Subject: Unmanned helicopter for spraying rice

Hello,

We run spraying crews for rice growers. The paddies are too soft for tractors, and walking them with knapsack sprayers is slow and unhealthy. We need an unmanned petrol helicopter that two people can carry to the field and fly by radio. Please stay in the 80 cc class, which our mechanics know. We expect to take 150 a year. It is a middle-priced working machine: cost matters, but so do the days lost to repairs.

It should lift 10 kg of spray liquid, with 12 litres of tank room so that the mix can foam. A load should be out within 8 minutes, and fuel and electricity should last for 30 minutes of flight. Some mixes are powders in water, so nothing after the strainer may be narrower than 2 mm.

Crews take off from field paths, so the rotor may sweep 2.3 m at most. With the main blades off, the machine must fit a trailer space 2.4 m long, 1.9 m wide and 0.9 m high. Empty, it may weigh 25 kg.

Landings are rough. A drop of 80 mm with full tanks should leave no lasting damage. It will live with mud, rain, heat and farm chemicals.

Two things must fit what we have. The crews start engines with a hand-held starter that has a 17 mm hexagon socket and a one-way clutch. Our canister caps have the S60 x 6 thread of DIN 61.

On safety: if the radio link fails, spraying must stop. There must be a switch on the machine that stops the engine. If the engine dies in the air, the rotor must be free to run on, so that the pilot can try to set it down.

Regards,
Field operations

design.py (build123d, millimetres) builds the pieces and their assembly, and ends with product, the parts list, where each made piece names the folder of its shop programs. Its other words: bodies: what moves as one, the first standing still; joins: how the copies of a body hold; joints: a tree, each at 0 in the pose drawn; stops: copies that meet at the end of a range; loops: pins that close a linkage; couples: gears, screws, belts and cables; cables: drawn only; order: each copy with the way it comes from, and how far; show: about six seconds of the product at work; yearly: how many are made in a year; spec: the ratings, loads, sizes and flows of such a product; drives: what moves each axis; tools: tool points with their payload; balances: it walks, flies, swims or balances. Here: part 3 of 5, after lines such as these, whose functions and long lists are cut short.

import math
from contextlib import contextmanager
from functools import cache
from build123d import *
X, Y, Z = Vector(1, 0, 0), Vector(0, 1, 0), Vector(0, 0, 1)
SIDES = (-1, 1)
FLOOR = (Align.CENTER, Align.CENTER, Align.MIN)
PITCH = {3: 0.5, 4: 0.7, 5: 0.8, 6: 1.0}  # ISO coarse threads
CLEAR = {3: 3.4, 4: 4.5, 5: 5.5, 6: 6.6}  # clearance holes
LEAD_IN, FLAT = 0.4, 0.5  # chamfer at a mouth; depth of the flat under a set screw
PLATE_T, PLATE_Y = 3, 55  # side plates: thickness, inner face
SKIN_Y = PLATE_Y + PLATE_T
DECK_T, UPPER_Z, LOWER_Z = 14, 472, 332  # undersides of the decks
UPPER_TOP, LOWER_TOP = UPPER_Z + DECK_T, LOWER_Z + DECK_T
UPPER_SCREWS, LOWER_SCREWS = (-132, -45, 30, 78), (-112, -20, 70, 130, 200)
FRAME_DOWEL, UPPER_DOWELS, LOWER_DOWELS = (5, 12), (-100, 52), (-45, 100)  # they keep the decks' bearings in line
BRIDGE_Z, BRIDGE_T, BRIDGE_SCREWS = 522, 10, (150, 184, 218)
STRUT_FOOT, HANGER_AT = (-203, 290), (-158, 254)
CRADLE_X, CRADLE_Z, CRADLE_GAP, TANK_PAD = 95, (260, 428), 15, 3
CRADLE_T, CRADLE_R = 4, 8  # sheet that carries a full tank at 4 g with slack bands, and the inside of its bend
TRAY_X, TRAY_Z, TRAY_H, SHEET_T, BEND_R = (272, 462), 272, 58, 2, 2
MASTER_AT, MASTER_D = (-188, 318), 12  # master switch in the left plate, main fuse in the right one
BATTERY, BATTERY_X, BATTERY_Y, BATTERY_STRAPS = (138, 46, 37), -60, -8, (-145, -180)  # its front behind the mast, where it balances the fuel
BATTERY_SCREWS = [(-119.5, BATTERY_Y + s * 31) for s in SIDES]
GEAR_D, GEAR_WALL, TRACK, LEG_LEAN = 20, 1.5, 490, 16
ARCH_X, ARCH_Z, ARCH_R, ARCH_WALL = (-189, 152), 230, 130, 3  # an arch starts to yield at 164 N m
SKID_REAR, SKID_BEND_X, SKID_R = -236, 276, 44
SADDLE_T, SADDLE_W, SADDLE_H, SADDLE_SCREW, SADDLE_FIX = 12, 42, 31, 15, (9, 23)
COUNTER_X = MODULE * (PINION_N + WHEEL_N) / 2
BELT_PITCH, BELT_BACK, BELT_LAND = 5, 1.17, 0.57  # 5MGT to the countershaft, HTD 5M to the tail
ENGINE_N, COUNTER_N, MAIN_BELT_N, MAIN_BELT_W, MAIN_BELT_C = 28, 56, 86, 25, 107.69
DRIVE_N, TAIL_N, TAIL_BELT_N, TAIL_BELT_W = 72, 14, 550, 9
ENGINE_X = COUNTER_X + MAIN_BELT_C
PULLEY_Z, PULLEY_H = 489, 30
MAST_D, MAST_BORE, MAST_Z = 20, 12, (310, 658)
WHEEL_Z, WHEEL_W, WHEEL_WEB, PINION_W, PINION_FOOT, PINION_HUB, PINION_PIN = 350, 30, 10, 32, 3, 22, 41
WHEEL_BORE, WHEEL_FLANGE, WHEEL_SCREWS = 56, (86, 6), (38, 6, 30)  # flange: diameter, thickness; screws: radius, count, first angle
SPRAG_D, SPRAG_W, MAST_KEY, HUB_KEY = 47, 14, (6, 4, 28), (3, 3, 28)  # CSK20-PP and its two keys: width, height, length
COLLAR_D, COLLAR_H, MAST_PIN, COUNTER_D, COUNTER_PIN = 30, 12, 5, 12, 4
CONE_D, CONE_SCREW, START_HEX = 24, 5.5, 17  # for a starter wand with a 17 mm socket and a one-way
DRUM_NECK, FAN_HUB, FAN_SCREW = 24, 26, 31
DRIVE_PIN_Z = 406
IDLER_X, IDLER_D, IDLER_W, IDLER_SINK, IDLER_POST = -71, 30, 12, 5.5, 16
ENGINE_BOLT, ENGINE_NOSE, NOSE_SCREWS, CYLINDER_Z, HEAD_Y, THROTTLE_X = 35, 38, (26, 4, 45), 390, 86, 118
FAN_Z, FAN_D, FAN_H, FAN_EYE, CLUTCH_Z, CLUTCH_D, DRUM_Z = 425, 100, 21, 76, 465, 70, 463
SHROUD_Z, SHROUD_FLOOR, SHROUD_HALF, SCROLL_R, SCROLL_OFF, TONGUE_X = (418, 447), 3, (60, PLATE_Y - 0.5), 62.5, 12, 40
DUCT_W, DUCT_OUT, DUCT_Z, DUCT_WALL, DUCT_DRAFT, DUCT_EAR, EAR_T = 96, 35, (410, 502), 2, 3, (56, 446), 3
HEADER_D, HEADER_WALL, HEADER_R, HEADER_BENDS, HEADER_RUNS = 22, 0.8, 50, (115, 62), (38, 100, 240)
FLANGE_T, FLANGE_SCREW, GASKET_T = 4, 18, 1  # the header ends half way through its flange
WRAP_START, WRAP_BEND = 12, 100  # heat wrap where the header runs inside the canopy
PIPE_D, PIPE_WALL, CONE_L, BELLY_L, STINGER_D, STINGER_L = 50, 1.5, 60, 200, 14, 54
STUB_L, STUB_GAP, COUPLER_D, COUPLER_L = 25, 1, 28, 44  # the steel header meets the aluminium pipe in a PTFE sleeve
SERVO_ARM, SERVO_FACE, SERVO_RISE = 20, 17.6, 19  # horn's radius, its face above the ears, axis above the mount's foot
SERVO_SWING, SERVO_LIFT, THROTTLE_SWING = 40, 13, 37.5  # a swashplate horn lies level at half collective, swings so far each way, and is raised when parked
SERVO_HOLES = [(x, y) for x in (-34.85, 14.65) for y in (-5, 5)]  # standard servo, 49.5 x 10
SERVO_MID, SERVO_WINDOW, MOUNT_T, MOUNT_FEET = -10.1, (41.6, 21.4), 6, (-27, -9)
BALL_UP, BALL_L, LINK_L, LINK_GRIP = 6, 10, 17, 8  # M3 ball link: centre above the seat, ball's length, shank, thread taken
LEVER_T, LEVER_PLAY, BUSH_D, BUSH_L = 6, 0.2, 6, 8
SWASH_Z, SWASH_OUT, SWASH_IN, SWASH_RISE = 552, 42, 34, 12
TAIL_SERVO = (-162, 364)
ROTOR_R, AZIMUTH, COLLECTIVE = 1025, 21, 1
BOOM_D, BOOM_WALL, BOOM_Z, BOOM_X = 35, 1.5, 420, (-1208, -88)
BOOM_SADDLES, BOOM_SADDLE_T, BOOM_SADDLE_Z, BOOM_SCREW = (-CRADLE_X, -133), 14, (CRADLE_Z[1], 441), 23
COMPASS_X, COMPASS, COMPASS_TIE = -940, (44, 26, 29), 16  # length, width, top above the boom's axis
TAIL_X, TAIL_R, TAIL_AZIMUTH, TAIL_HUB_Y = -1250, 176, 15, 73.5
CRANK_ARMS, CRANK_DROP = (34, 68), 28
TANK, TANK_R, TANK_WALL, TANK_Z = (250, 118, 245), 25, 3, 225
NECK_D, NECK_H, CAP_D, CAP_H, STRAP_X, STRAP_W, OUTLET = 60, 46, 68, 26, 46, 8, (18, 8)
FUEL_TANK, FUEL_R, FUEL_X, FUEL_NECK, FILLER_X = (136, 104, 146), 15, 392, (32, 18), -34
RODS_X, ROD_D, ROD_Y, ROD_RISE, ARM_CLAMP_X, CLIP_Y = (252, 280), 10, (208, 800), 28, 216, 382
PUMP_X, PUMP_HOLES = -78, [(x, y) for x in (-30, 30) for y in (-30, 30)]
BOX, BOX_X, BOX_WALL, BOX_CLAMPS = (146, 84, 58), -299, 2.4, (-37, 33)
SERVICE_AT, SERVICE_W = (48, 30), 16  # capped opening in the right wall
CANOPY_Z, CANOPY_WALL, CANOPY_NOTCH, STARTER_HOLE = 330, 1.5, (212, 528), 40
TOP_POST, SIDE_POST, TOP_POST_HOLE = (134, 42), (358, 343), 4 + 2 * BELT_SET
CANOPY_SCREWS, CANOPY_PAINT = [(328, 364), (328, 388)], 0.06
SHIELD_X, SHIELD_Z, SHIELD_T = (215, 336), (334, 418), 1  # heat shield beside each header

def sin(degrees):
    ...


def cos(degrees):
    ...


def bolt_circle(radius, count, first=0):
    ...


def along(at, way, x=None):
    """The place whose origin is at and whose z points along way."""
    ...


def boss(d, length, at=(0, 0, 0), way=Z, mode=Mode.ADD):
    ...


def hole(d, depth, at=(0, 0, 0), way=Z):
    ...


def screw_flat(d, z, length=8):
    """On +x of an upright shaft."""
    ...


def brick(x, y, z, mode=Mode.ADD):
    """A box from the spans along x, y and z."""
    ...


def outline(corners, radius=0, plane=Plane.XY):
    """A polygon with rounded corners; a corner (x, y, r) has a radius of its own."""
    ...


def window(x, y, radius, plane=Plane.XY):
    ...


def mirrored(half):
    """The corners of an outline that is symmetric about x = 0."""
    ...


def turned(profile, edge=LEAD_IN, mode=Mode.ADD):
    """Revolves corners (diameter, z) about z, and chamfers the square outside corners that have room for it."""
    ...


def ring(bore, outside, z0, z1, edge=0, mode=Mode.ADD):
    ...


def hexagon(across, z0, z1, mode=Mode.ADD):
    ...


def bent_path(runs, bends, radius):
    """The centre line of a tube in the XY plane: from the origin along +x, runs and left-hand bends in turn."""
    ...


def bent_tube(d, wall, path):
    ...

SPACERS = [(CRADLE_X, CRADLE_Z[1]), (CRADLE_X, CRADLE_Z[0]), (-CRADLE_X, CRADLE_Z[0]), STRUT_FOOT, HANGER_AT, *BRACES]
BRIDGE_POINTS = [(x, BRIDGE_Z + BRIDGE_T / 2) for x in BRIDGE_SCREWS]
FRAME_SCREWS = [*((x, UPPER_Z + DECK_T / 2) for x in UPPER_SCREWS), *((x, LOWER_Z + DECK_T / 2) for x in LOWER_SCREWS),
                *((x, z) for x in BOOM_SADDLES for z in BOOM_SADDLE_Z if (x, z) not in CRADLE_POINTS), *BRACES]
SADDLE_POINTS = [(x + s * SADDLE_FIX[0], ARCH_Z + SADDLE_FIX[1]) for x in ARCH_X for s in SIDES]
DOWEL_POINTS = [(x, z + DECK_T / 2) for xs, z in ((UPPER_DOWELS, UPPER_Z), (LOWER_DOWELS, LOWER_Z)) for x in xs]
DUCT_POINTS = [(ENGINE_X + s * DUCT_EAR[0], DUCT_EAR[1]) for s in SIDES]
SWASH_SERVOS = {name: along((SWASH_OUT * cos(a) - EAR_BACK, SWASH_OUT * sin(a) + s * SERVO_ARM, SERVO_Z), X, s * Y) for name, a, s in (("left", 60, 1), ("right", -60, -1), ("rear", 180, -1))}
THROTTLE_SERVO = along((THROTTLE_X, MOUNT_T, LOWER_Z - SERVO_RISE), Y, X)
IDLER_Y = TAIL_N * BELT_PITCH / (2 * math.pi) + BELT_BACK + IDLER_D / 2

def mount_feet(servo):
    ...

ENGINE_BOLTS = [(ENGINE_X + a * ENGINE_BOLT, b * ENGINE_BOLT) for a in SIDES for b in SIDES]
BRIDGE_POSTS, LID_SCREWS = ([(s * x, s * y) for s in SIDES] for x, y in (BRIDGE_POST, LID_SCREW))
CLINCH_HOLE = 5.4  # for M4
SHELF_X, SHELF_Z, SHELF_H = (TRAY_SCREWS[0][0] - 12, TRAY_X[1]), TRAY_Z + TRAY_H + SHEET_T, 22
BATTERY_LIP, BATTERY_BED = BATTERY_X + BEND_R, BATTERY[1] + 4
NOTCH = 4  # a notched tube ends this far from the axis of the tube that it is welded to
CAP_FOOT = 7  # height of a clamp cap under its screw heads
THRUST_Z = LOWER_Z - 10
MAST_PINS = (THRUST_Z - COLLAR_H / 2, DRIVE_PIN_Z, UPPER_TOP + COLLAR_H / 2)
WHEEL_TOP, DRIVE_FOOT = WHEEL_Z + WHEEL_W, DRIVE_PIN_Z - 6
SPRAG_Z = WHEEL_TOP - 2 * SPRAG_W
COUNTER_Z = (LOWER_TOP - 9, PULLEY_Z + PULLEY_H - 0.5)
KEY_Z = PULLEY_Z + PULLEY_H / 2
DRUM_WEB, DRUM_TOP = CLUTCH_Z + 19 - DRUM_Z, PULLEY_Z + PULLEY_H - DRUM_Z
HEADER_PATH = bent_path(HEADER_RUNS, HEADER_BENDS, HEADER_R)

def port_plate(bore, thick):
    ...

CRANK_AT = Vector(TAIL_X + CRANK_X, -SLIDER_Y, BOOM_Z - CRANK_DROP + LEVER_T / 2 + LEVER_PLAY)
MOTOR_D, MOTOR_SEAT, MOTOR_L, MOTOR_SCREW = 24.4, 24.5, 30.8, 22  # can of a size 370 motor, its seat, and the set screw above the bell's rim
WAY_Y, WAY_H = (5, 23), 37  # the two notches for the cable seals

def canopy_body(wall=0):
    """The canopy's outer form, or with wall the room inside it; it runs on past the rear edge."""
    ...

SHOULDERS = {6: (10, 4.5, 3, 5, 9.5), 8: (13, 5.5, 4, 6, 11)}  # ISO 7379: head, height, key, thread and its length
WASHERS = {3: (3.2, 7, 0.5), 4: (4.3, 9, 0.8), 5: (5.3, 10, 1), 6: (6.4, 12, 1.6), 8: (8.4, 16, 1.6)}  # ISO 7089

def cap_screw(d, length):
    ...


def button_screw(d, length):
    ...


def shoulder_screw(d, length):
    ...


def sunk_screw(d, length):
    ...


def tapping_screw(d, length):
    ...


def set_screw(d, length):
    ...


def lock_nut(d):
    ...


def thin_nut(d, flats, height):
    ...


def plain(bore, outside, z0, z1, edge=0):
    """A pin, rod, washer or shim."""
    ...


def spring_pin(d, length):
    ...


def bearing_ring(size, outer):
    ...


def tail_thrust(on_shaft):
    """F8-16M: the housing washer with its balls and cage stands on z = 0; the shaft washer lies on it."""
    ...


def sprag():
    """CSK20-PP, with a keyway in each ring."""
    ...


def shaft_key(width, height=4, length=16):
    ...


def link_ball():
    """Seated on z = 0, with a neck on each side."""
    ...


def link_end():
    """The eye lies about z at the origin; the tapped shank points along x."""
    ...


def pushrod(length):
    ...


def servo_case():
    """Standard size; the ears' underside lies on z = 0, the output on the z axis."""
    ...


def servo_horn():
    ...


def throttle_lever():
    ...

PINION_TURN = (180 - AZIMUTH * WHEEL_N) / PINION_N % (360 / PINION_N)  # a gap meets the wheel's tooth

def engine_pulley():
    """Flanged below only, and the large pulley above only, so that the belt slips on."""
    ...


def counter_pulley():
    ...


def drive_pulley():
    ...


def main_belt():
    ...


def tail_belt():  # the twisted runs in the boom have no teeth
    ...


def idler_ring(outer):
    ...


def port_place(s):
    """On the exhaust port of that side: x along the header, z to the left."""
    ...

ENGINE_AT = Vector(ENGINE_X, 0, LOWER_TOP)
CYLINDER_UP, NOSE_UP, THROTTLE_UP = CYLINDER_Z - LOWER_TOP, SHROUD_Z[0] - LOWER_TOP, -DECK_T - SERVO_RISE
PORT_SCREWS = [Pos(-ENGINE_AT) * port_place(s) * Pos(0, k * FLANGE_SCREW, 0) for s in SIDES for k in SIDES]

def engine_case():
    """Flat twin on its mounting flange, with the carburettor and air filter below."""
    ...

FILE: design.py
@cache
def crankshaft():
    fan, clutch, drum, top = (z - LOWER_TOP for z in (FAN_Z, CLUTCH_Z, DRUM_Z + DRUM_WEB, BRIDGE_Z + BRIDGE_T + 18))
    with BuildPart() as shaft:
        turned([(0, 40), (15, 40), (15, fan - 2), (22, fan - 2), (22, fan), (15, fan), (15, clutch - 0.5), (12, clutch - 0.5), (12, drum), (10, drum), (10, top), (0, top)], 0.3)
        screw_flat(15, fan + FAN_SCREW)
        screw_flat(10, top - 8, 16)
        brick((-5, 5), (5 - FLAT, 5), (top - 16, top), Mode.SUBTRACT)
    return shaft.part


@cache
def plug_cap():
    """Pushed on the plug along z; the lead leaves toward -x."""
    with BuildPart() as cap:
        ring(0, 16, 0, 17, 2)
        boss(13, 40, (0, 0, 9), -X)
        hole(9.7, 12)
    return cap.part


@cache
def exhaust_wrap():
    with BuildPart() as wrap:
        bent_tube(HEADER_D + 4, 1.95, bent_path((HEADER_RUNS[0] - WRAP_START,), (WRAP_BEND,), HEADER_R))
    return wrap.part


@cache
def clutch_rotor():
    """Three lined shoes, drawn engaged."""
    with BuildPart() as rotor:
        ring(48, CLUTCH_D, 0, 16)
        with PolarLocations(30, 3, 25):
            Box(16, 4, 40, mode=Mode.SUBTRACT)
        with PolarLocations(18, 3):
            Box(20, 10, 12, align=FLOOR)
        hexagon(22, 0, 16)
        boss(15, DRUM_Z + DRUM_WEB - CLUTCH_Z)
        hole(12, DRUM_WEB)
    return rotor.part


@cache
def pipe_hanger(reach):
    with BuildPart() as hanger:
        boss(PIPE_D + 8, 16, (-8, 0, -reach), X)
        extrude(window((-8, 8), (-reach, 8), 4, Plane.XZ), 2.5, both=True)
        hole(PIPE_D, 16, (-8, 0, -reach), X)
        hole(4.2, 5, (0, -2.5, 0), Y)
    return hanger.part


def band(corners):
    """A worm-drive band round corners (y, z, radius), with its screw housing underneath."""
    y, z = (sum(c[i] for c in corners) / len(corners) for i in (0, 1))
    with BuildPart() as strap:
        extrude(outline([(a + math.copysign(0.7, a - y), b + math.copysign(0.7, b - z), r + 0.7) for a, b, r in corners], 0, Plane.YZ), STRAP_W / 2, both=True)
        extrude(outline(corners, 0, Plane.YZ), STRAP_W / 2, both=True, mode=Mode.SUBTRACT)
        boss(6, 18, (0, corners[0][0] + 12, corners[0][1] - 3.2), Y)
    return strap.part


@cache
def tank_band():
    return band([(-CRADLE_T, -CRADLE_T, CRADLE_R + CRADLE_T), (TANK_PAD + TANK[1], -CRADLE_T, TANK_R), (TANK_PAD + TANK[1], TANK[2], TANK_R), (-CRADLE_T, TANK[2], TANK_R)])


@cache
def fuel_band():
    top = SHELF_Z + FUEL_TANK[2] - TRAY_Z
    half = [(PLATE_Y, 0, BEND_R + SHEET_T), (PLATE_Y, TRAY_H + 2, 0), (FUEL_TANK[1] / 2, TRAY_H + 24, 0), (FUEL_TANK[1] / 2, top, FUEL_R)]
    return band([(-y, z, r) for y, z, r in half[:1]] + half + [(-y, z, r) for y, z, r in half[:0:-1]])


@cache
def weld_neck(d, length):
    """Its spigot centres in the tank's stub, whose rim lies on z = 0."""
    spigot, bore = d - 2 * TANK_WALL - 0.2, d - 11
    with BuildPart() as neck:
        turned([(bore, -3), (spigot, -3), (spigot, 0), (d, 0), (d, length), (bore, length)])
    return neck.part


@cache
def screw_cap(neck, outside, height, nipple):
    """Its inside bears on the neck at z = 0."""
    with BuildPart() as cap:
        turned([(neck, 4 - height), (outside, 4 - height), (outside, 2), (outside - 4, 4), (5, 4), (5, 4 + nipple), (2.5, 4 + nipple), (2.5, 0), (neck, 0)], 0)
        with PolarLocations(outside / 2 + 0.4, 24):
            Cylinder(1.2, 2 * height, mode=Mode.SUBTRACT)
    return cap.part


@cache
def barb(spigot, depth, collar, rise, hose):
    """A hose nipple: spigot under z = 0, collar and barb above."""
    with BuildPart() as nipple:
        turned([(spigot - 2.4, -depth), (spigot, -depth), (spigot, 0), (collar, 0), (collar, rise), (hose, rise), (hose, rise + 10), (spigot - 2.4 if hose > spigot - 1 else hose - 2, rise + 10)], 0)
    return nipple.part


@cache
def push_in(spigot, depth, tube, rise, lip=0):
    """A push-in fitting: spigot under z = 0, with a lip at its end; the tube's socket above."""
    bore, end = spigot - 2.4, [(spigot - 1, -depth), (spigot + 2 * lip, 2 - depth), (spigot, 2 - depth)] if lip else [(spigot, -depth)]
    with BuildPart() as fitting:
        turned([(bore, -depth), *end, (spigot, 0), (tube + 6, 0), (tube + 6, rise - 3), (tube + 4, rise - 3), (tube + 4, rise), (tube, rise), (tube, rise - 12), (bore, rise - 12)], 0)
    return fitting.part


COCK_DROP, COCK_REACH, COCK_BORE = 10, 24, 7


@cache
def tank_cock(plug):
    """Its stem goes up into the outlet from z = 0, its port looks to +x; the lever lies underneath, drawn open."""
    foot = -2 * COCK_DROP
    with BuildPart() as cock:
        if plug:
            ring(0, 12, foot - 1, -3)
            extrude(window((-6, 22), (-4, 4), 3, Plane.XY.offset(foot - 4)), 3)
        else:
            turned([(0, -3), (12, -3), (12, foot), (18, foot), (18, 0), (10, 0), (10, 12), (0, 12)])
            boss(15, COCK_REACH - 6.5, (6.5, 0, -COCK_DROP), X)
            hole(10, 12, (COCK_REACH, 0, -COCK_DROP), -X)
        hole(COCK_BORE, 30, (0, 0, -COCK_DROP - COCK_BORE / 2 - 0.5))
        hole(COCK_BORE - 0.4, COCK_REACH, (0, 0, -COCK_DROP), X)
    return cock.part


@cache
def rod_bush():
    """The rod's end lies on z = 0."""
    with BuildPart() as bush:
        turned([(4, -6), (ROD_D - 1.6, -6), (ROD_D - 1.6, 0), (ROD_D, 0), (ROD_D, 1.5), (4, 1.5)])
    return bush.part


@cache
def compass():
    """Its saddle lies on the boom, whose axis is x."""
    with BuildPart() as unit:
        extrude(window(*((-v / 2, v / 2) for v in COMPASS[:2]), 3, Plane.XY.offset(COMPASS[2])), 13 - COMPASS[2])
        hole(BOOM_D, COMPASS[0], (-COMPASS[0] / 2, 0, 0), X)
    return unit.part


@cache
def compass_tie():
    with BuildPart() as tie:
        with BuildSketch(Plane.YZ):
            for out, mode in ((1.2, Mode.ADD), (0, Mode.SUBTRACT)):
                Circle(BOOM_D / 2 + out, mode=mode)
                add(outline(mirrored([*bolt_circle(BOOM_D / 2 + out, 1, 12), (COMPASS[1] / 2 + out, COMPASS[2] + out)])), mode=mode)
        extrude(amount=2.4, both=True)
    return tie.part


@cache
def service_plug():
    """The wall's outside lies on z = 0."""
    with BuildPart() as plug:
        for out, z0, z1 in ((0.8, -BOX_WALL - 1, -BOX_WALL), (0, -BOX_WALL, 0), (2, 0, 1.5)):
            span = (-SERVICE_W / 2 - out, SERVICE_W / 2 + out)
            extrude(window(span, span, 2 + out, Plane.XY.offset(z0)), z1 - z0)
    return plug.part


@cache
def heat_shield(s):
    with BuildPart() as mat:
        add(canopy_body(CANOPY_WALL))
        brick(SHIELD_X, (s * PLATE_Y, s * 120), SHIELD_Z, Mode.INTERSECT)
        add(Pos(0, -s * SHIELD_T, 0) * canopy_body(CANOPY_WALL), mode=Mode.SUBTRACT)
        for x, z in CANOPY_SCREWS:
            hole(4, 60, (x, s * PLATE_Y, z), s * Y)
    return mat.part


@cache
def tank_grommet():
    """The tank's outside lies on z = 0."""
    with BuildPart() as bush:
        turned([(8.4, -TANK_WALL - 1.5), (12, -TANK_WALL - 1.5), (13.2, -TANK_WALL), (12.3, -TANK_WALL), (12.3, 0), (18, 0), (18, 1.5), (8.4, 1.5)], 0)
    return bush.part


PUMP_PORTS, PUMP_H = (14, 42), 54


@cache
def pump():
    """Hangs by its foot from z = 0; both ports look down."""
    with BuildPart() as unit:
        extrude(window((-37, 37), (-37, 37), 6), -4)
        extrude(window((-24, 24), (-PUMP_H, -4), 6, Plane.YZ), 54)
        boss(44, 66, (0, 0, -25), -X)
        for x, y in PUMP_HOLES:
            hole(CLEAR[4], 4, (x, y, -4))
        for x in PUMP_PORTS:
            hole(10, 9, (x, 0, -PUMP_H))
    return unit.part


@cache
def manifold(bowl, drop, hose):
    """Plugged into the pump at z = 0, with two push-in sockets toward +x."""
    with BuildPart() as tee:
        boss(10.08, 8)
        ring(0, bowl, -drop - 7, 0, 1)
        boss(12, 34, (0, -17, -drop), Y)
        for s in SIDES:
            boss(hose + 4, 22, (0, s * 11, -drop), X)
            hole(hose, 12, (22, s * 11, -drop), -X)
    return tee.part


@cache
def disc_motor(shaft):
    with BuildPart() as part:
        if shaft:
            ring(0, 2, -12, 8)
            screw_flat(2, -8)
        else:
            ring(0, MOTOR_D, 0, MOTOR_L, 0.6)
            hole(2.05, 8)
    return part.part


@cache
def toggle_switch(bush, length, width, depth):
    """The case seats behind the panel on z = 0."""
    with BuildPart() as switch:
        brick((-length / 2, length / 2), (-width / 2, width / 2), (-depth, 0))
        boss(bush, bush / 2 + 5)
        boss(bush / 2, bush + 5, (0, 0, bush / 2 + 3), (0.12, 0, 1))
    return switch.part


@cache
def fuse_holder():
    """Its collar seats on the panel at z = 0."""
    with BuildPart() as holder:
        turned([(0, -35), (10, -35), (10, -12), (MASTER_D, -12), (MASTER_D, 0), (15, 0), (15, 2.5), (11, 2.5), (11, 5), (0, 5)])
        brick((-6, 6), (-0.6, 0.6), (3.5, 5), Mode.SUBTRACT)
    return holder.part


PLUG = (16, 15.6, 8)  # XT60


@cache
def battery():
    """Its front lies on x = 0, its socket looks aft."""
    with BuildPart() as pack:
        extrude(window((-BATTERY[0], 0), (-BATTERY[1] / 2, BATTERY[1] / 2), 3), BATTERY[2])
        with Locations((-BATTERY[0], 0, BATTERY[2] / 2)):
            Box(PLUG[0], PLUG[1] - 0.06, PLUG[2] - 0.06, mode=Mode.SUBTRACT)
    return pack.part


@cache
def battery_strap():
    with BuildPart() as strap:
        for out, mode in ((1.2, Mode.ADD), (0, Mode.SUBTRACT)):
            half = [(BATTERY_BED / 2 + out, -SHEET_T - out, out), (BATTERY_BED / 2 + out, 0), (BATTERY[1] / 2 + out, BATTERY[2] + out, out)]
            extrude(outline(mirrored(half), 0, Plane.YZ), 8, both=True, mode=mode)
    return strap.part


LEAD_Z, LEAD_YS, POWER_Z, POWER_WAYS = 30, (8, 12, 16, 20), 18, ((8.5, 4.6), (17, 7))  # holes in a cable seal, above the box's floor


@cache
def cable_seal():
    """Stands on the box's floor, astride the wall at x = 0."""
    near, far = WAY_Y
    with BuildPart() as seal:
        for out, x in ((0, -BOX_WALL / 2), (1.5, BOX_WALL / 2), (1.5, -BOX_WALL / 2 - 1.5)):
            extrude(outline([(near - out, 0), (far + out, 0), (far + out, WAY_H + out, 6), (near - out, WAY_H + out, 6)], 0, Plane.YZ.offset(x)), out or BOX_WALL)
        for y, d, z in (*((y, 3, LEAD_Z) for y in LEAD_YS), *((y, d, POWER_Z) for y, d in POWER_WAYS)):
            hole(d, 10, (-5, y, z), X)
    return seal.part


HARNESS_D, CLIP_T, CLIP_REACH = 7, 1.2, 11.5


@cache
def p_clip():
    """Screwed down at the origin; the cable runs along y above -x."""
    middle = (-CLIP_REACH, -5, HARNESS_D / 2 + CLIP_T)
    with BuildPart() as clip:
        brick((-CLIP_REACH, 5), (-5, 5), (0, 2 * CLIP_T))
        boss(HARNESS_D + 2 * CLIP_T - 0.02, 10, middle, Y)
        hole(HARNESS_D, 10, middle, Y)
        hole(4.4, 2 * CLIP_T)
    return clip.part


@cache
def tube_plug():
    bore = GEAR_D - 2 * GEAR_WALL
    ribs = [corner for z in (-12, -8, -4) for corner in ((bore - 2, z), (bore + 0.08, z + 1.5), (bore + 0.08, z + 2), (bore - 2, z + 2))]
    with BuildPart() as plug:
        turned([(0, -12), *ribs, (bore - 2, 0), (GEAR_D, 0), (GEAR_D, 1.5), (GEAR_D - 4, 3), (0, 3)], 0)
    return plug.part


@cache
def grommet():
    with BuildPart() as bush:
        turned([(12.5, -1.5), (20, -1.5), (20, 0), (16, 0), (16, SHEET_T), (20, SHEET_T), (20, SHEET_T + 1.5), (12.5, SHEET_T + 1.5)], 0.5)
    return bush.part


@cache
def clinch_nut():
    with BuildPart() as nut:
        turned([(4, -0.9), (CLINCH_HOLE, -0.9), (CLINCH_HOLE, 0), (7.9, 0), (7.9, 2), (4, 2)], 0)
    return nut.part


@cache
def thumb_screw():
    with BuildPart() as screw:
        turned([(0, -12), (4, -12), (4, 0), (12, 0), (12, 3.5), (0, 3.5)], 0.5)
    return screw.part


@cache
def standoff():
    with BuildPart() as post:
        hexagon(5.5, 0, 12)
        hole(3, 12)
    return post.part


# Thrust ball bearings 51104 under the mast and 51101 in the grips, to their data sheets
MAST_THRUST_BORE = 20  # bore of the shaft washer
MAST_THRUST_OD = 35  # outside diameter of the housing washer
MAST_THRUST_H = 10  # height
MAST_THRUST_HB = 21  # bore of the housing washer, clear of the shaft
MAST_THRUST_R = 0.3  # smallest corner radius of the washers
MAST_THRUST_BALL = 5.556  # ball diameter
MAST_THRUST_N = 13  # balls


def mast_thrust_helper(bore, outside):
    with BuildPart() as washer:
        Cylinder(outside / 2, (MAST_THRUST_H - 0.55 * MAST_THRUST_BALL) / 2, align=(Align.CENTER, Align.CENTER, Align.MIN))
        Cylinder(bore / 2, MAST_THRUST_H, mode=Mode.SUBTRACT)
        fillet(washer.edges().filter_by(GeomType.CIRCLE).group_by(Axis.Z)[0], MAST_THRUST_R)
        with Locations((0, 0, MAST_THRUST_H / 2 + 0.02 * MAST_THRUST_BALL - 0.02)):
            Torus((MAST_THRUST_BORE + MAST_THRUST_OD) / 4, 0.52 * MAST_THRUST_BALL, mode=Mode.SUBTRACT)  # the groove that the balls run in
    return washer.part


def make_mast_thrust_housing_washer():
    return mast_thrust_helper(MAST_THRUST_HB, MAST_THRUST_OD)


def make_mast_thrust_balls():
    with BuildPart() as balls:
        Cylinder((MAST_THRUST_BORE + MAST_THRUST_OD) / 4 + 0.58 * MAST_THRUST_BALL, 0.35 * MAST_THRUST_BALL)  # the cage
        Cylinder((MAST_THRUST_BORE + MAST_THRUST_OD) / 4 - 0.58 * MAST_THRUST_BALL, MAST_THRUST_H, mode=Mode.SUBTRACT)
        with PolarLocations((MAST_THRUST_BORE + MAST_THRUST_OD) / 4, MAST_THRUST_N):
            Sphere(MAST_THRUST_BALL / 2)
    return Pos(0, 0, MAST_THRUST_H / 2) * balls.part


def make_mast_thrust_shaft_washer():
    return Location((0, 0, MAST_THRUST_H), (180, 0, 0)) * mast_thrust_helper(MAST_THRUST_BORE, MAST_THRUST_OD - 0.2)


GRIP_THRUST_BORE = 12  # bore of the shaft washer
GRIP_THRUST_OD = 26  # outside diameter of the housing washer
GRIP_THRUST_H = 9  # height
GRIP_THRUST_HB = 13  # bore of the housing washer, clear of the shaft
GRIP_THRUST_R = 0.3  # smallest corner radius of the washers
GRIP_THRUST_BALL = 4.762  # ball diameter
GRIP_THRUST_N = 11  # balls


def grip_thrust_helper(bore, outside):
    with BuildPart() as washer:
        Cylinder(outside / 2, (GRIP_THRUST_H - 0.55 * GRIP_THRUST_BALL) / 2, align=(Align.CENTER, Align.CENTER, Align.MIN))
        Cylinder(bore / 2, GRIP_THRUST_H, mode=Mode.SUBTRACT)
        fillet(washer.edges().filter_by(GeomType.CIRCLE).group_by(Axis.Z)[0], GRIP_THRUST_R)
        with Locations((0, 0, GRIP_THRUST_H / 2 + 0.02 * GRIP_THRUST_BALL - 0.02)):
            Torus((GRIP_THRUST_BORE + GRIP_THRUST_OD) / 4, 0.52 * GRIP_THRUST_BALL, mode=Mode.SUBTRACT)  # the groove that the balls run in
    return washer.part


def make_grip_thrust_housing_washer():
    return grip_thrust_helper(GRIP_THRUST_HB, GRIP_THRUST_OD)


def make_grip_thrust_balls():
    with BuildPart() as balls:
        Cylinder((GRIP_THRUST_BORE + GRIP_THRUST_OD) / 4 + 0.58 * GRIP_THRUST_BALL, 0.35 * GRIP_THRUST_BALL)  # the cage
        Cylinder((GRIP_THRUST_BORE + GRIP_THRUST_OD) / 4 - 0.58 * GRIP_THRUST_BALL, GRIP_THRUST_H, mode=Mode.SUBTRACT)
        with PolarLocations((GRIP_THRUST_BORE + GRIP_THRUST_OD) / 4, GRIP_THRUST_N):
            Sphere(GRIP_THRUST_BALL / 2)
    return Pos(0, 0, GRIP_THRUST_H / 2) * balls.part


def make_grip_thrust_shaft_washer():
    return Location((0, 0, GRIP_THRUST_H), (180, 0, 0)) * grip_thrust_helper(GRIP_THRUST_BORE, GRIP_THRUST_OD - 0.2)


# ---------------------------------------------------------------- Where each copy stands, what it moves with, and when it goes in

PLACES, SHAPES, BOUGHT, BODIES = {}, {}, {}, {"frame": []}
JOINS, JOINTS, LOOPS, DRIVES, STEPS = [], [], [], [], [[]]


def thread(d, start, end, male=False, pitch=None):
    return {"male": male, "d": d, "pitch": pitch or PITCH[d], "from": list(start), "to": list(end)}


def buy(piece, label, shape, material=None, finish=None, grams=None, **more):
    """Enters a bought piece; shape is its function and that function's arguments."""
    SHAPES[piece] = shape
    BOUGHT[piece] = {k: v for k, v in {"bought": label, "material": material, "finish": finish, "grams": grams, **more}.items() if v}
    return piece


def copy(piece, place, body="frame"):
    PLACES.setdefault(piece, []).append(place)
    name = f"{piece}-{len(PLACES[piece])}"
    BODIES.setdefault(body, []).append(name)
    return name


def step(names, way=None, travel=40, then=(), **how):
    """then: further straight moves of the way out, after the first."""
    if then:
        how["path"] = [list(move) for move in (Vector(way).normalized() * travel, *then)]
    elif way:
        how.update({"from": list(Vector(way).normalized()), "travel": travel})
    STEPS[-1].append({"put": list(names), **how})
    return names


def put(piece, place, way=None, travel=40, body="frame", **how):
    return step([copy(piece, place, body)], way, travel, **how)[0]

@contextmanager
def group(name, way, travel, **how):
    """What is put inside this block is built aside, and then goes in as one."""
    STEPS.append([])
    yield
    steps = STEPS.pop()
    STEPS[-1].append({"group": name, "steps": steps})
    step(["@" + name], way, travel, **how)


def join(a, b, how):
    JOINS.append([a, b, how])


def joint(name, kind, on, at, axis, limits=None, **more):
    """The joint and the body that it moves have the same name."""
    JOINTS.append({"name": name, "type": kind, "on": on, "moves": name, "at": list(Vector(at)), "axis": list(Vector(axis)), **({"range": limits} if limits else {}), **more})


def spot(place, *at):
    return (place * Pos(*at)).position


def way_of(place, way):
    return spot(place, *way) - place.position


SCREW_KINDS = {"Cap screw": ("ISO4762 M", cap_screw), "Button screw": ("ISO7380 M", button_screw), "Set screw": ("ISO4026 M", set_screw), "Tapping screw": ("TAPPING ", tapping_screw),
               "Countersunk screw": ("ISO10642 M", sunk_screw)}


def screws(kind, d, length, points, way, body="frame", then=(), finish=None):
    """Screws whose heads bear at those points and look along way: A2-70, from M5 up class 12.9; threadlocker wherever they go into metal."""
    standard, shape = SCREW_KINDS[kind]
    piece = buy(f"{kind} {d}x{length}", f"{standard}{d}x{length}", (shape, d, length), finish=finish or ("stainless steel" if d < 5 else "zinc steel"))
    return step([copy(piece, along(p, way), body) for p in points], way, length + 2, then)


def nuts(d, points, way, body="frame"):
    piece = buy(f"Lock nut M{d}", f"ISO10511 M{d}", (lock_nut, d), finish="stainless steel")
    return step([copy(piece, along(p, way), body) for p in points], way, 2 * d)


def shoulder_bolt(d, length, head, way, body):
    """Its ground shank lies in both shear planes."""
    size, reach = SHOULDERS[d][3:]
    piece = buy(f"Shoulder screw {d}x{length}", f"shoulder screw {d} x {length}, M{size}, ISO 7379, 12.9", (shoulder_screw, d, length), "alloy steel 12.9", "zinc steel", threads=[thread(size, (0, 0, 0), (0, 0, -reach), True)])
    put(piece, along(head - way * length, way), way, length + reach + 2, body)


def washer_and_nut(d, points, way, body="frame"):
    washers(d, points, way, body)
    nuts(d, [Vector(p) + way * WASHERS[d][2] for p in points], way, body)


def shim(bore, outside, thick, at, way, travel, body):
    piece = buy(f"Shim {bore}x{outside}", f"shim ring {bore} x {outside} x {thick}", (plain, bore + 0.05, outside, 0, thick), "steel", "steel")
    return put(piece, along(at, way), way, travel, body)


def dowels(d, length, feet, way, into, body="frame"):
    """m6, pressed into reamed holes with retaining compound."""
    piece = buy(f"Dowel {d}x{length}", f"ISO2338 {d}x{length}", (plain, 0, d + 0.01, 0, length, 0.4))
    for pin in step([copy(piece, along(p, way), body) for p in feet], way, length + 2):
        join(pin, into, "press")


def cross_pin(d, length, middle, way, into, body):
    piece = buy(f"Spring pin {d}x{length}", f"slotted spring pin ISO 8752 {d} x {length}, heavy duty", (spring_pin, d, length), "spring steel", "blackened steel")
    join(put(piece, along(middle - way * length / 2, way), way, length + 2, body), into, "press")


def washers(d, points, way, body="frame"):
    bore, outside, thick = WASHERS[d]
    piece = buy(f"Washer M{d}", f"ISO7089 M{d}", (plain, bore, outside, 0, thick))
    return step([copy(piece, along(p, way), body) for p in points], way, 30)


def bearing(size, at, axis, inner, outer, way, housing=None, travel=30, how="press"):
    """A sealed ball bearing from at along axis; inner and outer are the bodies of its rings."""
    label, more = (f"BEARING {size}", {}) if size != "6808" else ("thin ball bearing 6808-2RS, 40 x 52 x 7", {"material": "bearing steel", "finish": "steel"})
    rings = [copy(buy(f"Bearing {size} {name}", label, (bearing_ring, size, name == "outer"), **more), along(at, axis), body) for name, body in (("inner", inner), ("outer", outer))]
    step(rings, way, travel)
    if housing:
        join(rings[1], housing, how)
    return rings


THRUSTS = {
    "51104": ("20 x 35 x 10", {"housing washer": (make_mast_thrust_housing_washer,), "balls": (make_mast_thrust_balls,), "shaft washer": (make_mast_thrust_shaft_washer,)}),
    "51101": ("12 x 26 x 9", {"housing washer": (make_grip_thrust_housing_washer,), "balls": (make_grip_thrust_balls,), "shaft washer": (make_grip_thrust_shaft_washer,)}),
    "F8-16M": ("8 x 16 x 5", {"housing washer": (tail_thrust, False), "shaft washer": (tail_thrust, True)}),
}


def thrust_bearing(size, at, axis, shaft, housing, travel=40):
    """Gives its housing washer."""
    sizes, parts = THRUSTS[size]
    pieces = {name: buy(f"Thrust {size} {name}", f"thrust ball bearing {size}, {sizes}", shape, "bearing steel 100Cr6", "steel") for name, shape in parts.items()}
    bodies = {"housing washer": housing, "balls": f"thrust cage {sum('cage' in body for body in BODIES) + 1}", "shaft washer": shaft}
    if "balls" in parts:
        joint(bodies["balls"], "hinge", housing, Vector(at) + axis * 5, axis)
    copies = step([copy(piece, along(at, axis), bodies[name]) for name, piece in pieces.items()], axis, travel)
    return copies[0]


def pivot(at, way, body):
    """A bush and its screw on a face of that body; the lever is there already."""
    bush = put("Pivot bush", along(at, way), way, 12, body)
    screws("Cap screw", 3, 14, [at + way * BUSH_L], way, body)
    return bush


BALL_LINK = "swivel ball link M3, self-locking nylon eye with brass ball"
buy("Link end", BALL_LINK, (link_end,), "PA6", "black plastic", 0.7, threads=[thread(3, (LINK_L, 0, 0), (LINK_L - LINK_GRIP - 1, 0, 0))])
buy("Link ball", BALL_LINK, (link_ball,), "brass", "nickel", 1.2)


def link_eye(seat_at, way, toward, link, carrier, then=()):
    """An eye with its ball, screwed on the rod that lies toward that point."""
    centre = seat_at + way * BALL_UP
    line = (toward - centre).normalized()
    eye = copy("Link end", along(centre, way - line * way.dot(line), line), link)
    return step([eye, copy("Link ball", along(seat_at, way), carrier)], -line, 12, then)


def link_rod(start, toward, length, link, way=None):
    """Nylon eyes grip their rod's thread; in aluminium it takes threadlocker."""
    if length > 300:
        piece = buy("Tail pushrod", f"carbon pushrod 4 x {length} with M3 ends", (pushrod, length), "carbon fibre", "black plastic", 22,
                    threads=[thread(3, (0, 0, 0), (0, 0, LINK_GRIP + 2), True), thread(3, (0, 0, length), (0, 0, length - LINK_GRIP - 2), True)])
        return put(piece, along(start, toward), way, length, link)
    return put(buy(f"Link rod {length}", f"ROD M3x{length}", (plain, 0, 3, -length, 0), finish="stainless steel"), along(start, -toward), way, 10, link)


def ball_link(name, first, second, guides=(), way=None, then=()):
    """A rod between two balls; each end is (seat, the way that the seat looks, body)."""
    a, b = (seat_at + normal * BALL_UP for seat_at, normal, _ in (first, second))
    line, length = (b - a).normalized(), int((b - a).length - 2 * (LINK_L - LINK_GRIP))
    with group(name, way or first[1] + second[1], 8):
        link_rod((a + b) / 2 - line * length / 2, line, length, name)
        for (seat_at, normal, body), other in ((first, b), (second, a)):
            link_eye(seat_at, normal, other, name, body)
    for seat_at, normal, body in (first, second):
        if body not in guides:
            screws("Cap screw", 3, 16, [seat_at + normal * BALL_L], normal, body, then)
    joint(name, "ball", first[2], a, line, [-50, 50])
    LOOPS.append({"between": [name, second[2]], "at": list(b), "axis": list(second[1]), "type": "ball"})


SERVO = "digital servo, standard size, metal gears and arm, 7.4 V 4 A, 3.2 N m"
buy("Servo", SERVO, (servo_case,), "PA6-GF30", "black plastic", 64)
buy("Servo horn", SERVO, (servo_horn,), "aluminium", "aluminium", 5, threads=[thread(3, (-SERVO_ARM, 0, SERVO_FACE), (-SERVO_ARM, 0, SERVO_FACE - 5))])


def servo(name, place, turn, limits, **more):
    """Gives the end for a ball link on its horn."""
    out, horn = way_of(place, Z), place * Rot(0, 0, turn)
    parts = step([copy("Servo", place), copy("Servo horn", horn, name)], out, 30)
    screws("Button screw", 3, 6, [spot(place, x, y, 2.5) for x, y in SERVO_HOLES], out)
    joint(name, "hinge", "frame", place.position, out, limits, **more)
    DRIVES.append({"joint": name, "by": parts, "rated": 1.1, "peak": 3.2, "speed": 460})
    return spot(horn, -SERVO_ARM, 0, SERVO_FACE), out, name


def mounted_servo(name, place, mount, turn, limits, **more):
    up = Z if place.position.Z > UPPER_Z else -Z
    upright = way_of(place, Y).dot(up) > 0
    with group(name, up, 25):
        put(mount, place * (Pos(0, 0, -MOUNT_T) if upright else Rot(180, 0, 0)))
        end = servo(name, place, turn, limits, **more)
    screws("Cap screw", 3, 20, [p - up * (SERVO_RISE + DECK_T) for p in mount_feet(place)], -up)
    return end


# Lower deck, reduction and engine
ROTOR, COUNTER, DRUM, CRANK = "main rotor", "countershaft", "clutch drum", "crankshaft"
for name, x, way in ((ROTOR, 0, -Z), (COUNTER, COUNTER_X, Z), (DRUM, ENGINE_X, Z), (CRANK, ENGINE_X, Z)):
    joint(name, "hinge", "frame", (x, 0, UPPER_Z if name != CRANK else CYLINDER_Z + 20), way)
lower_deck = put("Lower deck", Pos(0, 0, LOWER_Z))
mast_rings = [bearing("6004", (0, 0, LOWER_TOP - 12), Z, ROTOR, "frame", Z, lower_deck)[0]]
counter_rings = [bearing("6001", (COUNTER_X, 0, LOWER_TOP - 8), Z, COUNTER, "frame", Z, lower_deck)[0]]
throttle_horn = mounted_servo("throttle servo", THROTTLE_SERVO, "Servo mount", -90, [-THROTTLE_SWING, THROTTLE_SWING])
battery_tray = put("Battery tray", Pos(BATTERY_LIP, BATTERY_Y, LOWER_TOP + SHEET_T) * Rot(0, 0, 90), Z, 10)
screws("Button screw", 4, 10, [(x, y, LOWER_TOP + SHEET_T) for x, y in BATTERY_SCREWS], Z)
with group("countershaft", Z, 20):
    on_counter = Pos(COUNTER_X, 0, 0) * Rot(0, 0, PINION_TURN)
    countershaft = put("Countershaft", on_counter * Pos(0, 0, COUNTER_Z[0]), body=COUNTER)
    pinion = put("Pinion", on_counter * Pos(0, 0, LOWER_TOP), -Z, 55, COUNTER)
    cross_pin(4, 20, spot(on_counter, 0, 0, LOWER_TOP + PINION_PIN), way_of(on_counter, Y), pinion, COUNTER)
put("Lower spacer", Pos(0, 0, LOWER_TOP), Z, 10, ROTOR)
HEAD, ACROSS = Rot(0, 0, AZIMUTH), Vector(-sin(AZIMUTH), cos(AZIMUTH), 0)
with group("mast", Z, 230):
    mast = put("Mast", HEAD * Pos(0, 0, MAST_Z[0]), body=ROTOR)
    tail_drive = put(buy("Tail drive pulley", f"timing pulley HTD 5M, {DRIVE_N} teeth, 9 mm belt, bore 20", (drive_pulley,), "aluminium 6061", "aluminium"), HEAD * Pos(0, 0, BOOM_Z), -Z, 125, ROTOR)
    cross_pin(5, 28, Z * DRIVE_PIN_Z, ACROSS, mast, ROTOR)
    put("Upper spacer", Pos(0, 0, WHEEL_TOP), -Z, 95, ROTOR)
    put(buy("Mast key", "low parallel key DIN 6885-3 A 6 x 4 x 28", (shaft_key, *MAST_KEY), "steel C45", "steel"), HEAD * along((MAST_D / 2 - 2.5, 0, SPRAG_Z + SPRAG_W), X, Z), way_of(HEAD, X), 8, ROTOR)
    with group("main wheel", -Z, 80):
        wheel_hub = put("Wheel hub", HEAD * Pos(0, 0, WHEEL_Z), body=ROTOR)
        wheel = put("Main wheel", HEAD * Pos(0, 0, WHEEL_Z), -Z, 32, ROTOR)
        seats = [spot(HEAD, x, y, WHEEL_TOP - WHEEL_WEB) for x, y in bolt_circle(*WHEEL_SCREWS)]
        washers(4, seats, -Z, ROTOR)
        screws("Cap screw", 4, 16, [p - Z * WASHERS[4][2] for p in seats], -Z, ROTOR)
        # The sprags let the rotor run on when the engine stops, and keys carry their torque; each is drawn locked, as one piece
        buy("One-way bearing", "sprag clutch bearing CSK20-PP, 20 x 47 x 14, keyways in both rings, 50 N m", (sprag,), "bearing steel", "steel", 110)
        for z in (SPRAG_Z + SPRAG_W, SPRAG_Z):
            join(put("One-way bearing", HEAD * Pos(0, 0, z), -Z, 32, ROTOR), wheel_hub, "press")
        key = buy("Hub key", "parallel key DIN 6885 A 3 x 3 x 28", (shaft_key, *HUB_KEY), "steel C45", "steel")
        join(put(key, HEAD * along(((SPRAG_D - HUB_KEY[1]) / 2, 0, SPRAG_Z + SPRAG_W), X, Z), -Z, 32, ROTOR), wheel_hub, "glue")  # retaining compound
# The endless tail belt is laid over the mast now, and later drawn through the boom; it is changed with the upper deck off
second_belt = put(buy("Tail belt", f"timing belt HTD 5M, 9 wide, endless, {TAIL_BELT_N * BELT_PITCH} long", (tail_belt,), "rubber", "black rubber", 84, flexible=True), Pos(0, 0, BOOM_Z), Z, 250)
standing = thrust_bearing("51104", (0, 0, LOWER_Z), -Z, ROTOR, "frame")
join(standing, lower_deck, "glue")  # retaining compound
put("Mast collar", along(Z * THRUST_Z, -Z, ACROSS.cross(Z)), -Z, 15, ROTOR)
cross_pin(5, 28, Z * MAST_PINS[0], ACROSS, mast, ROTOR)

ENGINE = "two-stroke petrol motor, flat twin engine 80 cc, 6 kW at 8800 rpm, with carburettor"
buy("Engine", ENGINE, (engine_case,), "aluminium", "cast aluminium", 2300,
    threads=[*(thread(5, (x - ENGINE_X, y, 0), (x - ENGINE_X, y, 10)) for x, y in ENGINE_BOLTS), *(thread(4, spot(p, -GASKET_T, 0, 0), spot(p, -11, 0, 0)) for p in PORT_SCREWS),
             *(thread(4, (x, y, NOSE_UP), (x, y, NOSE_UP - 11)) for x, y in bolt_circle(*NOSE_SCREWS))])
buy("Crankshaft", ENGINE, (crankshaft,), "steel", "steel", threads=[thread(12, (0, 0, CLUTCH_Z - LOWER_TOP), (0, 0, CLUTCH_Z - LOWER_TOP + 17), True, 1)])
buy("Throttle lever", ENGINE, (throttle_lever,), "brass", "brass", 10, threads=BOUGHT["Servo horn"]["threads"])
carburettor = along((ENGINE_X, MOUNT_T, LOWER_TOP + THROTTLE_UP), Y, X) * Rot(0, 0, -90)
engine, crank, _ = step([copy("Engine", Pos(ENGINE_AT)), copy("Crankshaft", Pos(ENGINE_AT), CRANK), copy("Throttle lever", carburettor, "throttle")], Z, 80)
washers(5, [(x, y, LOWER_Z) for x, y in ENGINE_BOLTS], -Z)
screws("Cap screw", 5, 25, [(x, y, LOWER_Z - WASHERS[5][2]) for x, y in ENGINE_BOLTS], -Z)
joint("throttle", "hinge", "frame", carburettor.position, Y, [-THROTTLE_SWING, THROTTLE_SWING])
ball_link("throttle link", throttle_horn, (spot(carburettor, -SERVO_ARM, 0, SERVO_FACE), Y, "throttle"))
put("Fan shroud", Pos(ENGINE_X, 0, SHROUD_Z[0]), Z, 135)
screws("Button screw", 4, 12, [(ENGINE_X + x, y, SHROUD_Z[0] + SHROUD_FLOOR) for x, y in bolt_circle(*NOSE_SCREWS)], Z)
put("Fan", Pos(ENGINE_X, 0, FAN_Z), Z, 130, CRANK)
screws("Set screw", 4, 5, [(ENGINE_X + 12.5 - FLAT, 0, FAN_Z + FAN_SCREW)], X, CRANK)
put("Shroud lid", Pos(ENGINE_X, 0, SHROUD_Z[1]), Z, 110)
screws("Button screw", 3, 8, [(ENGINE_X + x, y, SHROUD_Z[1] + SHEET_T) for x, y in LID_SCREWS], Z)
# The engine turns anticlockwise from above, so the load tightens the clutch on its thread. At rest the shoes stand 0.5 off the drum; drawn engaged
clutch = put(buy("Clutch", "centrifugal clutch 70 mm, three shoes with friction linings, engages at 3200 rpm", (clutch_rotor,), "steel", "blackened steel", 240, threads=[thread(12, (0, 0, 0), (0, 0, 16), pitch=1)]),
             Pos(ENGINE_X, 0, CLUTCH_Z), Z, 95, CRANK)
with group("clutch drum", Z, 95):
    on_drum = Pos(ENGINE_X, 0, 0)
    drum = put("Clutch drum", on_drum * Pos(0, 0, DRUM_Z), body=DRUM)
    crank_rings = [bearing("6800", (ENGINE_X, 0, DRUM_Z + z), Z, CRANK, DRUM, way, drum)[0] for z, way in ((DRUM_WEB, -Z), (DRUM_TOP - 5, Z))]
    put(buy("Drum key", "low parallel key DIN 6885-3 A 6 x 4 x 16", (shaft_key, 6), "steel C45", "steel"), on_drum * along((DRUM_NECK / 2 - 2.5, 0, KEY_Z), X, Z), X, 8, DRUM)
    small_pulley = put(buy("Engine pulley", f"timing pulley 5MGT, {ENGINE_N} teeth, 25 mm belt, one flange, bore 24, keyway", (engine_pulley,), "aluminium 7075", "black anodised"), on_drum * Pos(0, 0, PULLEY_Z), Z, 35, DRUM)
    join(small_pulley, drum, "glue")  # retaining compound; the key carries the torque

# Upper deck with servos and idlers, belts and bridge
with group("upper deck", Z, 260):
    upper_deck = put("Upper deck", Pos(0, 0, UPPER_Z))
    mast_rings.append(bearing("6004", (0, 0, UPPER_TOP - 12), Z, ROTOR, "frame", Z, upper_deck)[0])
    counter_rings.append(bearing("6001", (COUNTER_X, 0, UPPER_TOP - 8), Z, COUNTER, "frame", Z, upper_deck)[0])
    for s, name in zip(SIDES, ("right idler", "left idler")):
        at = Vector(IDLER_X, s * IDLER_Y, BOOM_Z - IDLER_W / 2)
        put("Idler post", Pos(at + Z * IDLER_W), -Z, 10)
        screws("Cap screw", 5, 20, [(at.X, at.Y, UPPER_TOP - IDLER_SINK)], Z)
        rings = [buy(f"Idler {part}", "plain belt idler on ball bearings, 5 x 30 x 12", (idler_ring, part == "roller"), metal, metal) for part, metal in (("hub", "steel"), ("roller", "aluminium"))]
        step([copy(rings[0], Pos(at)), copy(rings[1], Pos(at), name)], -Z, 10)
        screws("Cap screw", 5, 20, [at], -Z)
        joint(name, "hinge", "frame", at + Z * IDLER_W / 2, Z)
    LEVEL, swash_horns = {f"{name} servo": SERVO_LIFT if name == "left" else -SERVO_LIFT for name in SWASH_SERVOS}, {}  # half collective, about which each horn swings
    for name, place in SWASH_SERVOS.items():
        level, others = LEVEL[f"{name} servo"], {other: angle for other, angle in LEVEL.items() if name not in other}
        swash_horns[name] = mounted_servo(f"{name} servo", place, "Swash guide" if name == "rear" else "Servo mount", -level, [level - SERVO_SWING, level + SERVO_SWING], after=others)
put("Mast collar", Pos(0, 0, UPPER_TOP) * Rot(0, 0, AZIMUTH), Z, 180, ROTOR)
cross_pin(5, 28, Z * MAST_PINS[2], -ACROSS, mast, ROTOR)
OUTER, SWASH_AT = "swash outer ring", Z * SWASH_Z
SWASH_SEATS = {name: (SWASH_AT + radial * (SWASH_OUT - BALL_UP), radial, OUTER) for name, radial in zip(("left", "rear", "right"), map(Vector, bolt_circle(1, 3, 60)))}
for name in ("left", "right"):  # before the large pulley hides their screws
    ball_link(f"{name} servo link", swash_horns[name], SWASH_SEATS[name], (OUTER,))
put(buy("Key", "parallel key DIN 6885 A 4 x 4 x 16", (shaft_key, 4), "steel C45", "steel"), on_counter * along((COUNTER_D / 2 - 2.5, 0, KEY_Z - 4), X, Z), way_of(on_counter, X), 8, COUNTER)
# The belt drops over the small pulley; with the engine set back in its slots, the large pulley slides down into it
first_belt = put(buy("Main belt", f"timing belt 5MGT (GT3), 25 wide, endless, {MAIN_BELT_N * BELT_PITCH} long", (main_belt,), "rubber", "black rubber", 44, flexible=True), Pos(COUNTER_X, 0, KEY_Z), Z, 65)
big_pulley = put(buy("Countershaft pulley", f"timing pulley 5MGT, {COUNTER_N} teeth, 25 mm belt, one flange, bore 12, keyway", (counter_pulley,), "aluminium 6061", "black anodised"), on_counter * Pos(0, 0, PULLEY_Z), Z, 40, COUNTER)
put("Pulley washer", Pos(COUNTER_X, 0, PULLEY_Z + PULLEY_H), Z, 10, COUNTER)
screws("Button screw", 4, 12, [(COUNTER_X, 0, PULLEY_Z + PULLEY_H + 3)], Z, COUNTER)
put("Crank spacer", Pos(ENGINE_X, 0, PULLEY_Z + PULLEY_H), Z, 35, CRANK)
step([copy("Bridge post", Pos(ENGINE_X + x, y, SHROUD_Z[1] + SHEET_T)) for x, y in BRIDGE_POSTS], Z, 10)
with group("bridge", Z, 35):
    bridge = put("Top bridge", Pos(0, 0, BRIDGE_Z))
    crank_rings.append(bearing("6900", (ENGINE_X, 0, BRIDGE_Z + BRIDGE_T - 6), Z, CRANK, "frame", Z, bridge)[0])
    canopy_posts = [put("Top post", Pos(TOP_POST[0], s * TOP_POST[1], BRIDGE_Z + BRIDGE_T), Z, 10) for s in SIDES]
    screws("Button screw", 4, 16, [(TOP_POST[0], s * TOP_POST[1], BRIDGE_Z) for s in SIDES], -Z)
screws("Cap screw", 5, 100, [(ENGINE_X + x, y, BRIDGE_Z + BRIDGE_T) for x, y in BRIDGE_POSTS], Z)
put("Start cone", Pos(ENGINE_X, 0, BRIDGE_Z + BRIDGE_T), Z, 25, CRANK)
for way in (X, Y):
    screws("Set screw", 5, 6, [Vector(ENGINE_X, 0, BRIDGE_Z + BRIDGE_T + CONE_SCREW) + way * (11 - FLAT)], way, CRANK)
for rings, shaft in ((mast_rings, mast), (counter_rings, countershaft), (crank_rings, crank)):
    for inner in rings:
        join(inner, shaft, "press")

# Pump
PUMP_AT = Vector(PUMP_X, 0, LOWER_Z)
the_pump = put(buy("Pump", "diaphragm pump 12 V 3 A, 1.5 l/min, 4 bar", (pump,), "PP", "black plastic", 480), Pos(PUMP_AT), -Z, 20)
screws("Button screw", 4, 12, [PUMP_AT + (x, y, -4) for x, y in PUMP_HOLES], -Z)
STRAINER, TEE = (26, 50, 10), (14, 29, 8)
for piece, label, sizes, x in (("Strainer", "plug-in suction strainer, two push-in ports for 10 mm tube", STRAINER, PUMP_PORTS[0]), ("Delivery tee", "plug-in tee, two push-in ports for 8 mm tube", TEE, PUMP_PORTS[1])):
    join(put(buy(piece, label, (manifold, *sizes), "PP", "white plastic", 2 * sizes[0] - 18), Pos(PUMP_AT + (x, 0, -PUMP_H)), -Z, 10), the_pump, "press")

# Side plates
leg_saddles, boom_saddles, side_posts = {}, [], {}
CLIP_POINTS = [(x, UPPER_Z + DECK_T / 2) for x in UPPER_SCREWS[:3]]
for s in (1, -1):
    outside = lambda points, gap=0: [(x, s * (SKIN_Y + gap), z) for x, z in points]
    with group(f"side {s:+}", s * Y, 60):
        put("Side plate", along((0, s * SKIN_Y if s > 0 else -PLATE_Y, 0), -Y, X))
        for x in ARCH_X:
            leg_saddles[x, s] = put("Leg saddle", along((x, s * (PLATE_Y - SADDLE_T), ARCH_Z), s * Y, -s * X), -s * Y, 10)
        screws("Button screw", 4, 12, outside(SADDLE_POINTS), s * Y)
        side_posts[s] = put("Side post", along((SIDE_POST[0], s * SKIN_Y, SIDE_POST[1]), s * Y), s * Y, 10)
        screws("Button screw", 4, 12, [(SIDE_POST[0], s * PLATE_Y, SIDE_POST[1])], -s * Y)
        if s > 0:
            tail_horn = servo("tail servo", along((TAIL_SERVO[0], PLATE_Y, TAIL_SERVO[1]), -Y, Z), 180, [-36, 21])
            switch = buy("Master switch", "vehicle toggle switch, on-off, 12 V 25 A, M12 bush", (toggle_switch, MASTER_D, 29, 17.5, 20), "brass", "nickel", 26, threads=[thread(MASTER_D, (0, 0, 11), (0, 0, 0), True, 1)])
            put(switch, along((MASTER_AT[0], PLATE_Y, MASTER_AT[1]), Y, Z), -Y, 30)
        else:
            holder = buy("Fuse holder", "panel fuse holder with fuse 5 x 20, T 16 A", (fuse_holder,), "PA6", "black plastic", 9, threads=[thread(MASTER_D, (0, 0, -12), (0, 0, 0), True, 1)])
            put(holder, along((MASTER_AT[0], -SKIN_Y, MASTER_AT[1]), -Y), -Y, 40)
        nut = buy("Panel nut", "panel nut M12 x 1, 14 across flats", (thin_nut, MASTER_D, 14, 2.5), "brass", "nickel", threads=[thread(MASTER_D, (0, 0, 0), (0, 0, 2.5), pitch=1)])
        put(nut, along((MASTER_AT[0], SKIN_Y if s > 0 else -PLATE_Y, MASTER_AT[1]), Y), Y, 35)
    if s > 0:
        step([copy("Frame spacer", along((x, -PLATE_Y, z), Y)) for x, z in SPACERS], -Y, 115)
        boom_saddles = step([copy("Boom saddle", along((x - BOOM_SADDLE_T / 2, 0, BOOM_Z), X, Y)) for x in BOOM_SADDLES], Z, 8, [-Y * 115])
    for deck, points in ((upper_deck, DOWEL_POINTS[:2]), (lower_deck, DOWEL_POINTS[2:])):
        dowels(*FRAME_DOWEL, outside(points, -FRAME_DOWEL[1]), s * Y, deck)
    clipped = CLIP_POINTS if s < 0 else []
    screws("Button screw", 4, 12, outside([p for p in (*FRAME_SCREWS, *BRIDGE_POINTS) if p not in clipped]), s * Y)
step([copy(buy("Cable clip", "nylon cable clamp for 7 mm, with M4 eye", (p_clip,), "PA6", "black plastic"), along(p, -Y, Z)) for p in outside(CLIP_POINTS)], -Y, 10)
screws("Button screw", 4, 12, outside(CLIP_POINTS, 2 * CLIP_T), -Y)
for s in SIDES:
    put("Cooling duct", along((ENGINE_X, s * SKIN_Y, DUCT_Z[0]), s * Y, -s * X), s * Y, 40)
    screws("Button screw", 3, 6, [(x, s * (SKIN_Y + EAR_T), z) for x, z in DUCT_POINTS], s * Y)
    cap = put(buy("Plug cap", "screened spark plug cap, angled", (plug_cap,), "silicone", "#e2552a plastic", 18), along((ENGINE_X, s * (HEAD_Y + 3), CYLINDER_Z), s * Y, X), s * Y, 15)
    join(cap, engine, "press")


def clamp_on(piece, place, saddle, tube_copy, screw, thick, then=()):
    """A cap under a saddle; the two screws draw it on to the tube."""
    down = way_of(place, -Y)
    join(put(piece, place, down, 22, then=then), tube_copy, "clamp")
    join(saddle, tube_copy, "clamp")
    screws("Cap screw", 4, 16, [spot(place, k * screw, -CAP_FOOT, thick / 2) for k in SIDES], down, then=then and [down * 6, *then])


# Landing gear, TIG welded
with group("landing gear", -Z, 40):
    leg = Vector(0, sin(LEG_LEAN), cos(LEG_LEAN))
    arches = step([copy("Arch", along(Vector(x, -TRACK / 2, GEAR_D / 2) + leg * NOTCH, -X, leg)) for x in ARCH_X])
    skids = {}
    for s in SIDES:
        rise = Vector(0, -s * leg.Y, leg.Z)
        skids[s] = put("Skid", along((SKID_REAR, s * TRACK / 2, GEAR_D / 2), X.cross(rise), X), X, 20)
        for arch in arches:
            join(skids[s], arch, "weld")
for s, skid in skids.items():
    join(put(buy("Skid plug", "tube end plug for tube dia. 20 x 1-2", (tube_plug,), "LDPE", "light grey plastic"), along((SKID_REAR, s * TRACK / 2, GEAR_D / 2), -X), -X, 15), skid, "press")
for (x, s), saddle in leg_saddles.items():
    clamp_on("Tube cap", along((x, s * (PLATE_Y - SADDLE_T), ARCH_Z), s * Y, -s * X), saddle, arches[ARCH_X.index(x)], SADDLE_SCREW, SADDLE_T)

# Exhausts, TIG welded
for s in SIDES:
    port = port_place(s)
    header = port * Pos(FLANGE_T / 2, 0, 0)
    forward, tail_end = way_of(port, X), header * along(HEADER_PATH @ 1, HEADER_PATH % 1) * Pos(0, 0, STUB_GAP + STUB_L)
    gasket = buy("Exhaust gasket", "graphite exhaust gasket, 1.2 mm", (port_plate, HEADER_D - 3, GASKET_T), "graphite", "dark grey paint", 1)  # drawn as the flange's screws squeeze it
    put(gasket, along(spot(port, -GASKET_T, 0, 0), forward, Z.cross(forward)), forward, 10)
    with group(f"header {s:+}", forward * 0.2 + s * Y, 60):
        flange, downpipe = put("Header flange", along(port.position, forward, Z.cross(forward))), put("Header", header, forward, 8)
        join(flange, downpipe, "weld")
        wrap = buy("Exhaust wrap", "exhaust wrap, basalt cloth tape with lock wire, 750 C", (exhaust_wrap,), "basalt cloth", "#b9b2a4 cloth", 14)
        join(put(wrap, header * Pos(WRAP_START, 0, 0), in_place="wound"), downpipe, "tie")
    screws("Cap screw", 4, 12, [spot(port, FLANGE_T, k * FLANGE_SCREW, 0) for k in SIDES], forward)
    aft, gap = way_of(tail_end, Z), tail_end * Pos(0, 0, -STUB_L - STUB_GAP / 2)
    hose = buy("Exhaust coupler", "PTFE exhaust coupler, push fit on 22 mm tube, 28 x 44", (plain, HEADER_D - 0.1, COUPLER_D, -COUPLER_L / 2, COUPLER_L / 2, LEAD_IN), "PTFE", "white plastic")
    coupler = put(hose, gap, aft, 25)  # spring clips keep it tight when it is hot
    buy("Coupler clip", "spring band clip for 28 mm, 10 wide", (plain, COUPLER_D - 0.06, COUPLER_D + 1.5, -5, 5), "spring steel", "blackened steel", flexible=True)
    for k in SIDES:
        join(put("Coupler clip", gap * Pos(0, 0, k * COUPLER_L / 4), aft, COUPLER_L), coupler, "clamp")
    with group(f"tuned pipe {s:+}", aft, 25):
        parts = [put("Pipe stub", tail_end * Pos(0, 0, -STUB_L))]
        for piece, place in (("Pipe diffuser", Pos(0, 0, CONE_L) * Rot(180, 0, 0)), ("Pipe belly", Pos(0, 0, CONE_L)), ("Pipe baffle", Pos(0, 0, CONE_L + BELLY_L)), ("Pipe stinger", Pos(0, 0, 2 * CONE_L + BELLY_L))):
            parts.append(put(piece, tail_end * place, aft, 10))
        for a, b in zip(parts, parts[1:]):
            join(a, b, "weld")
    for pipe in (downpipe, parts[0]):
        join(coupler, pipe, "press")
    reach = round(HANGER_AT[1] - spot(tail_end, 0, 0, tail_end.position.X - HANGER_AT[0]).Z)
    put(buy("Pipe hanger", "silicone exhaust hanger, 50 mm", (pipe_hanger, reach), "silicone", "light grey rubber", 24), Pos(HANGER_AT[0], s * (SKIN_Y + 2.5), HANGER_AT[1]), in_place="threaded")
    screws("Button screw", 4, 16, [(HANGER_AT[0], s * (SKIN_Y + 5), HANGER_AT[1])], s * Y)

# Boom: drawn aft in its saddles and clamps, it tensions the tail belt
TAIL, SLIDER, RING, BELLCRANK = "tail rotor", "tail slider", "slider ring", "bellcrank"
TAIL_AT, TAIL_FLATS = Vector(TAIL_X, 0, BOOM_Z), Vector(-cos(TAIL_AZIMUTH), 0, sin(TAIL_AZIMUTH))
ROD_ENDS = (tail_horn[0] - Y * BALL_UP, CRANK_AT + Vector(0, CRANK_ARMS[1], -LEVER_PLAY - LEVER_T - BALL_UP))
on_boom = lambda x: along((x, 0, BOOM_Z), X, Y)
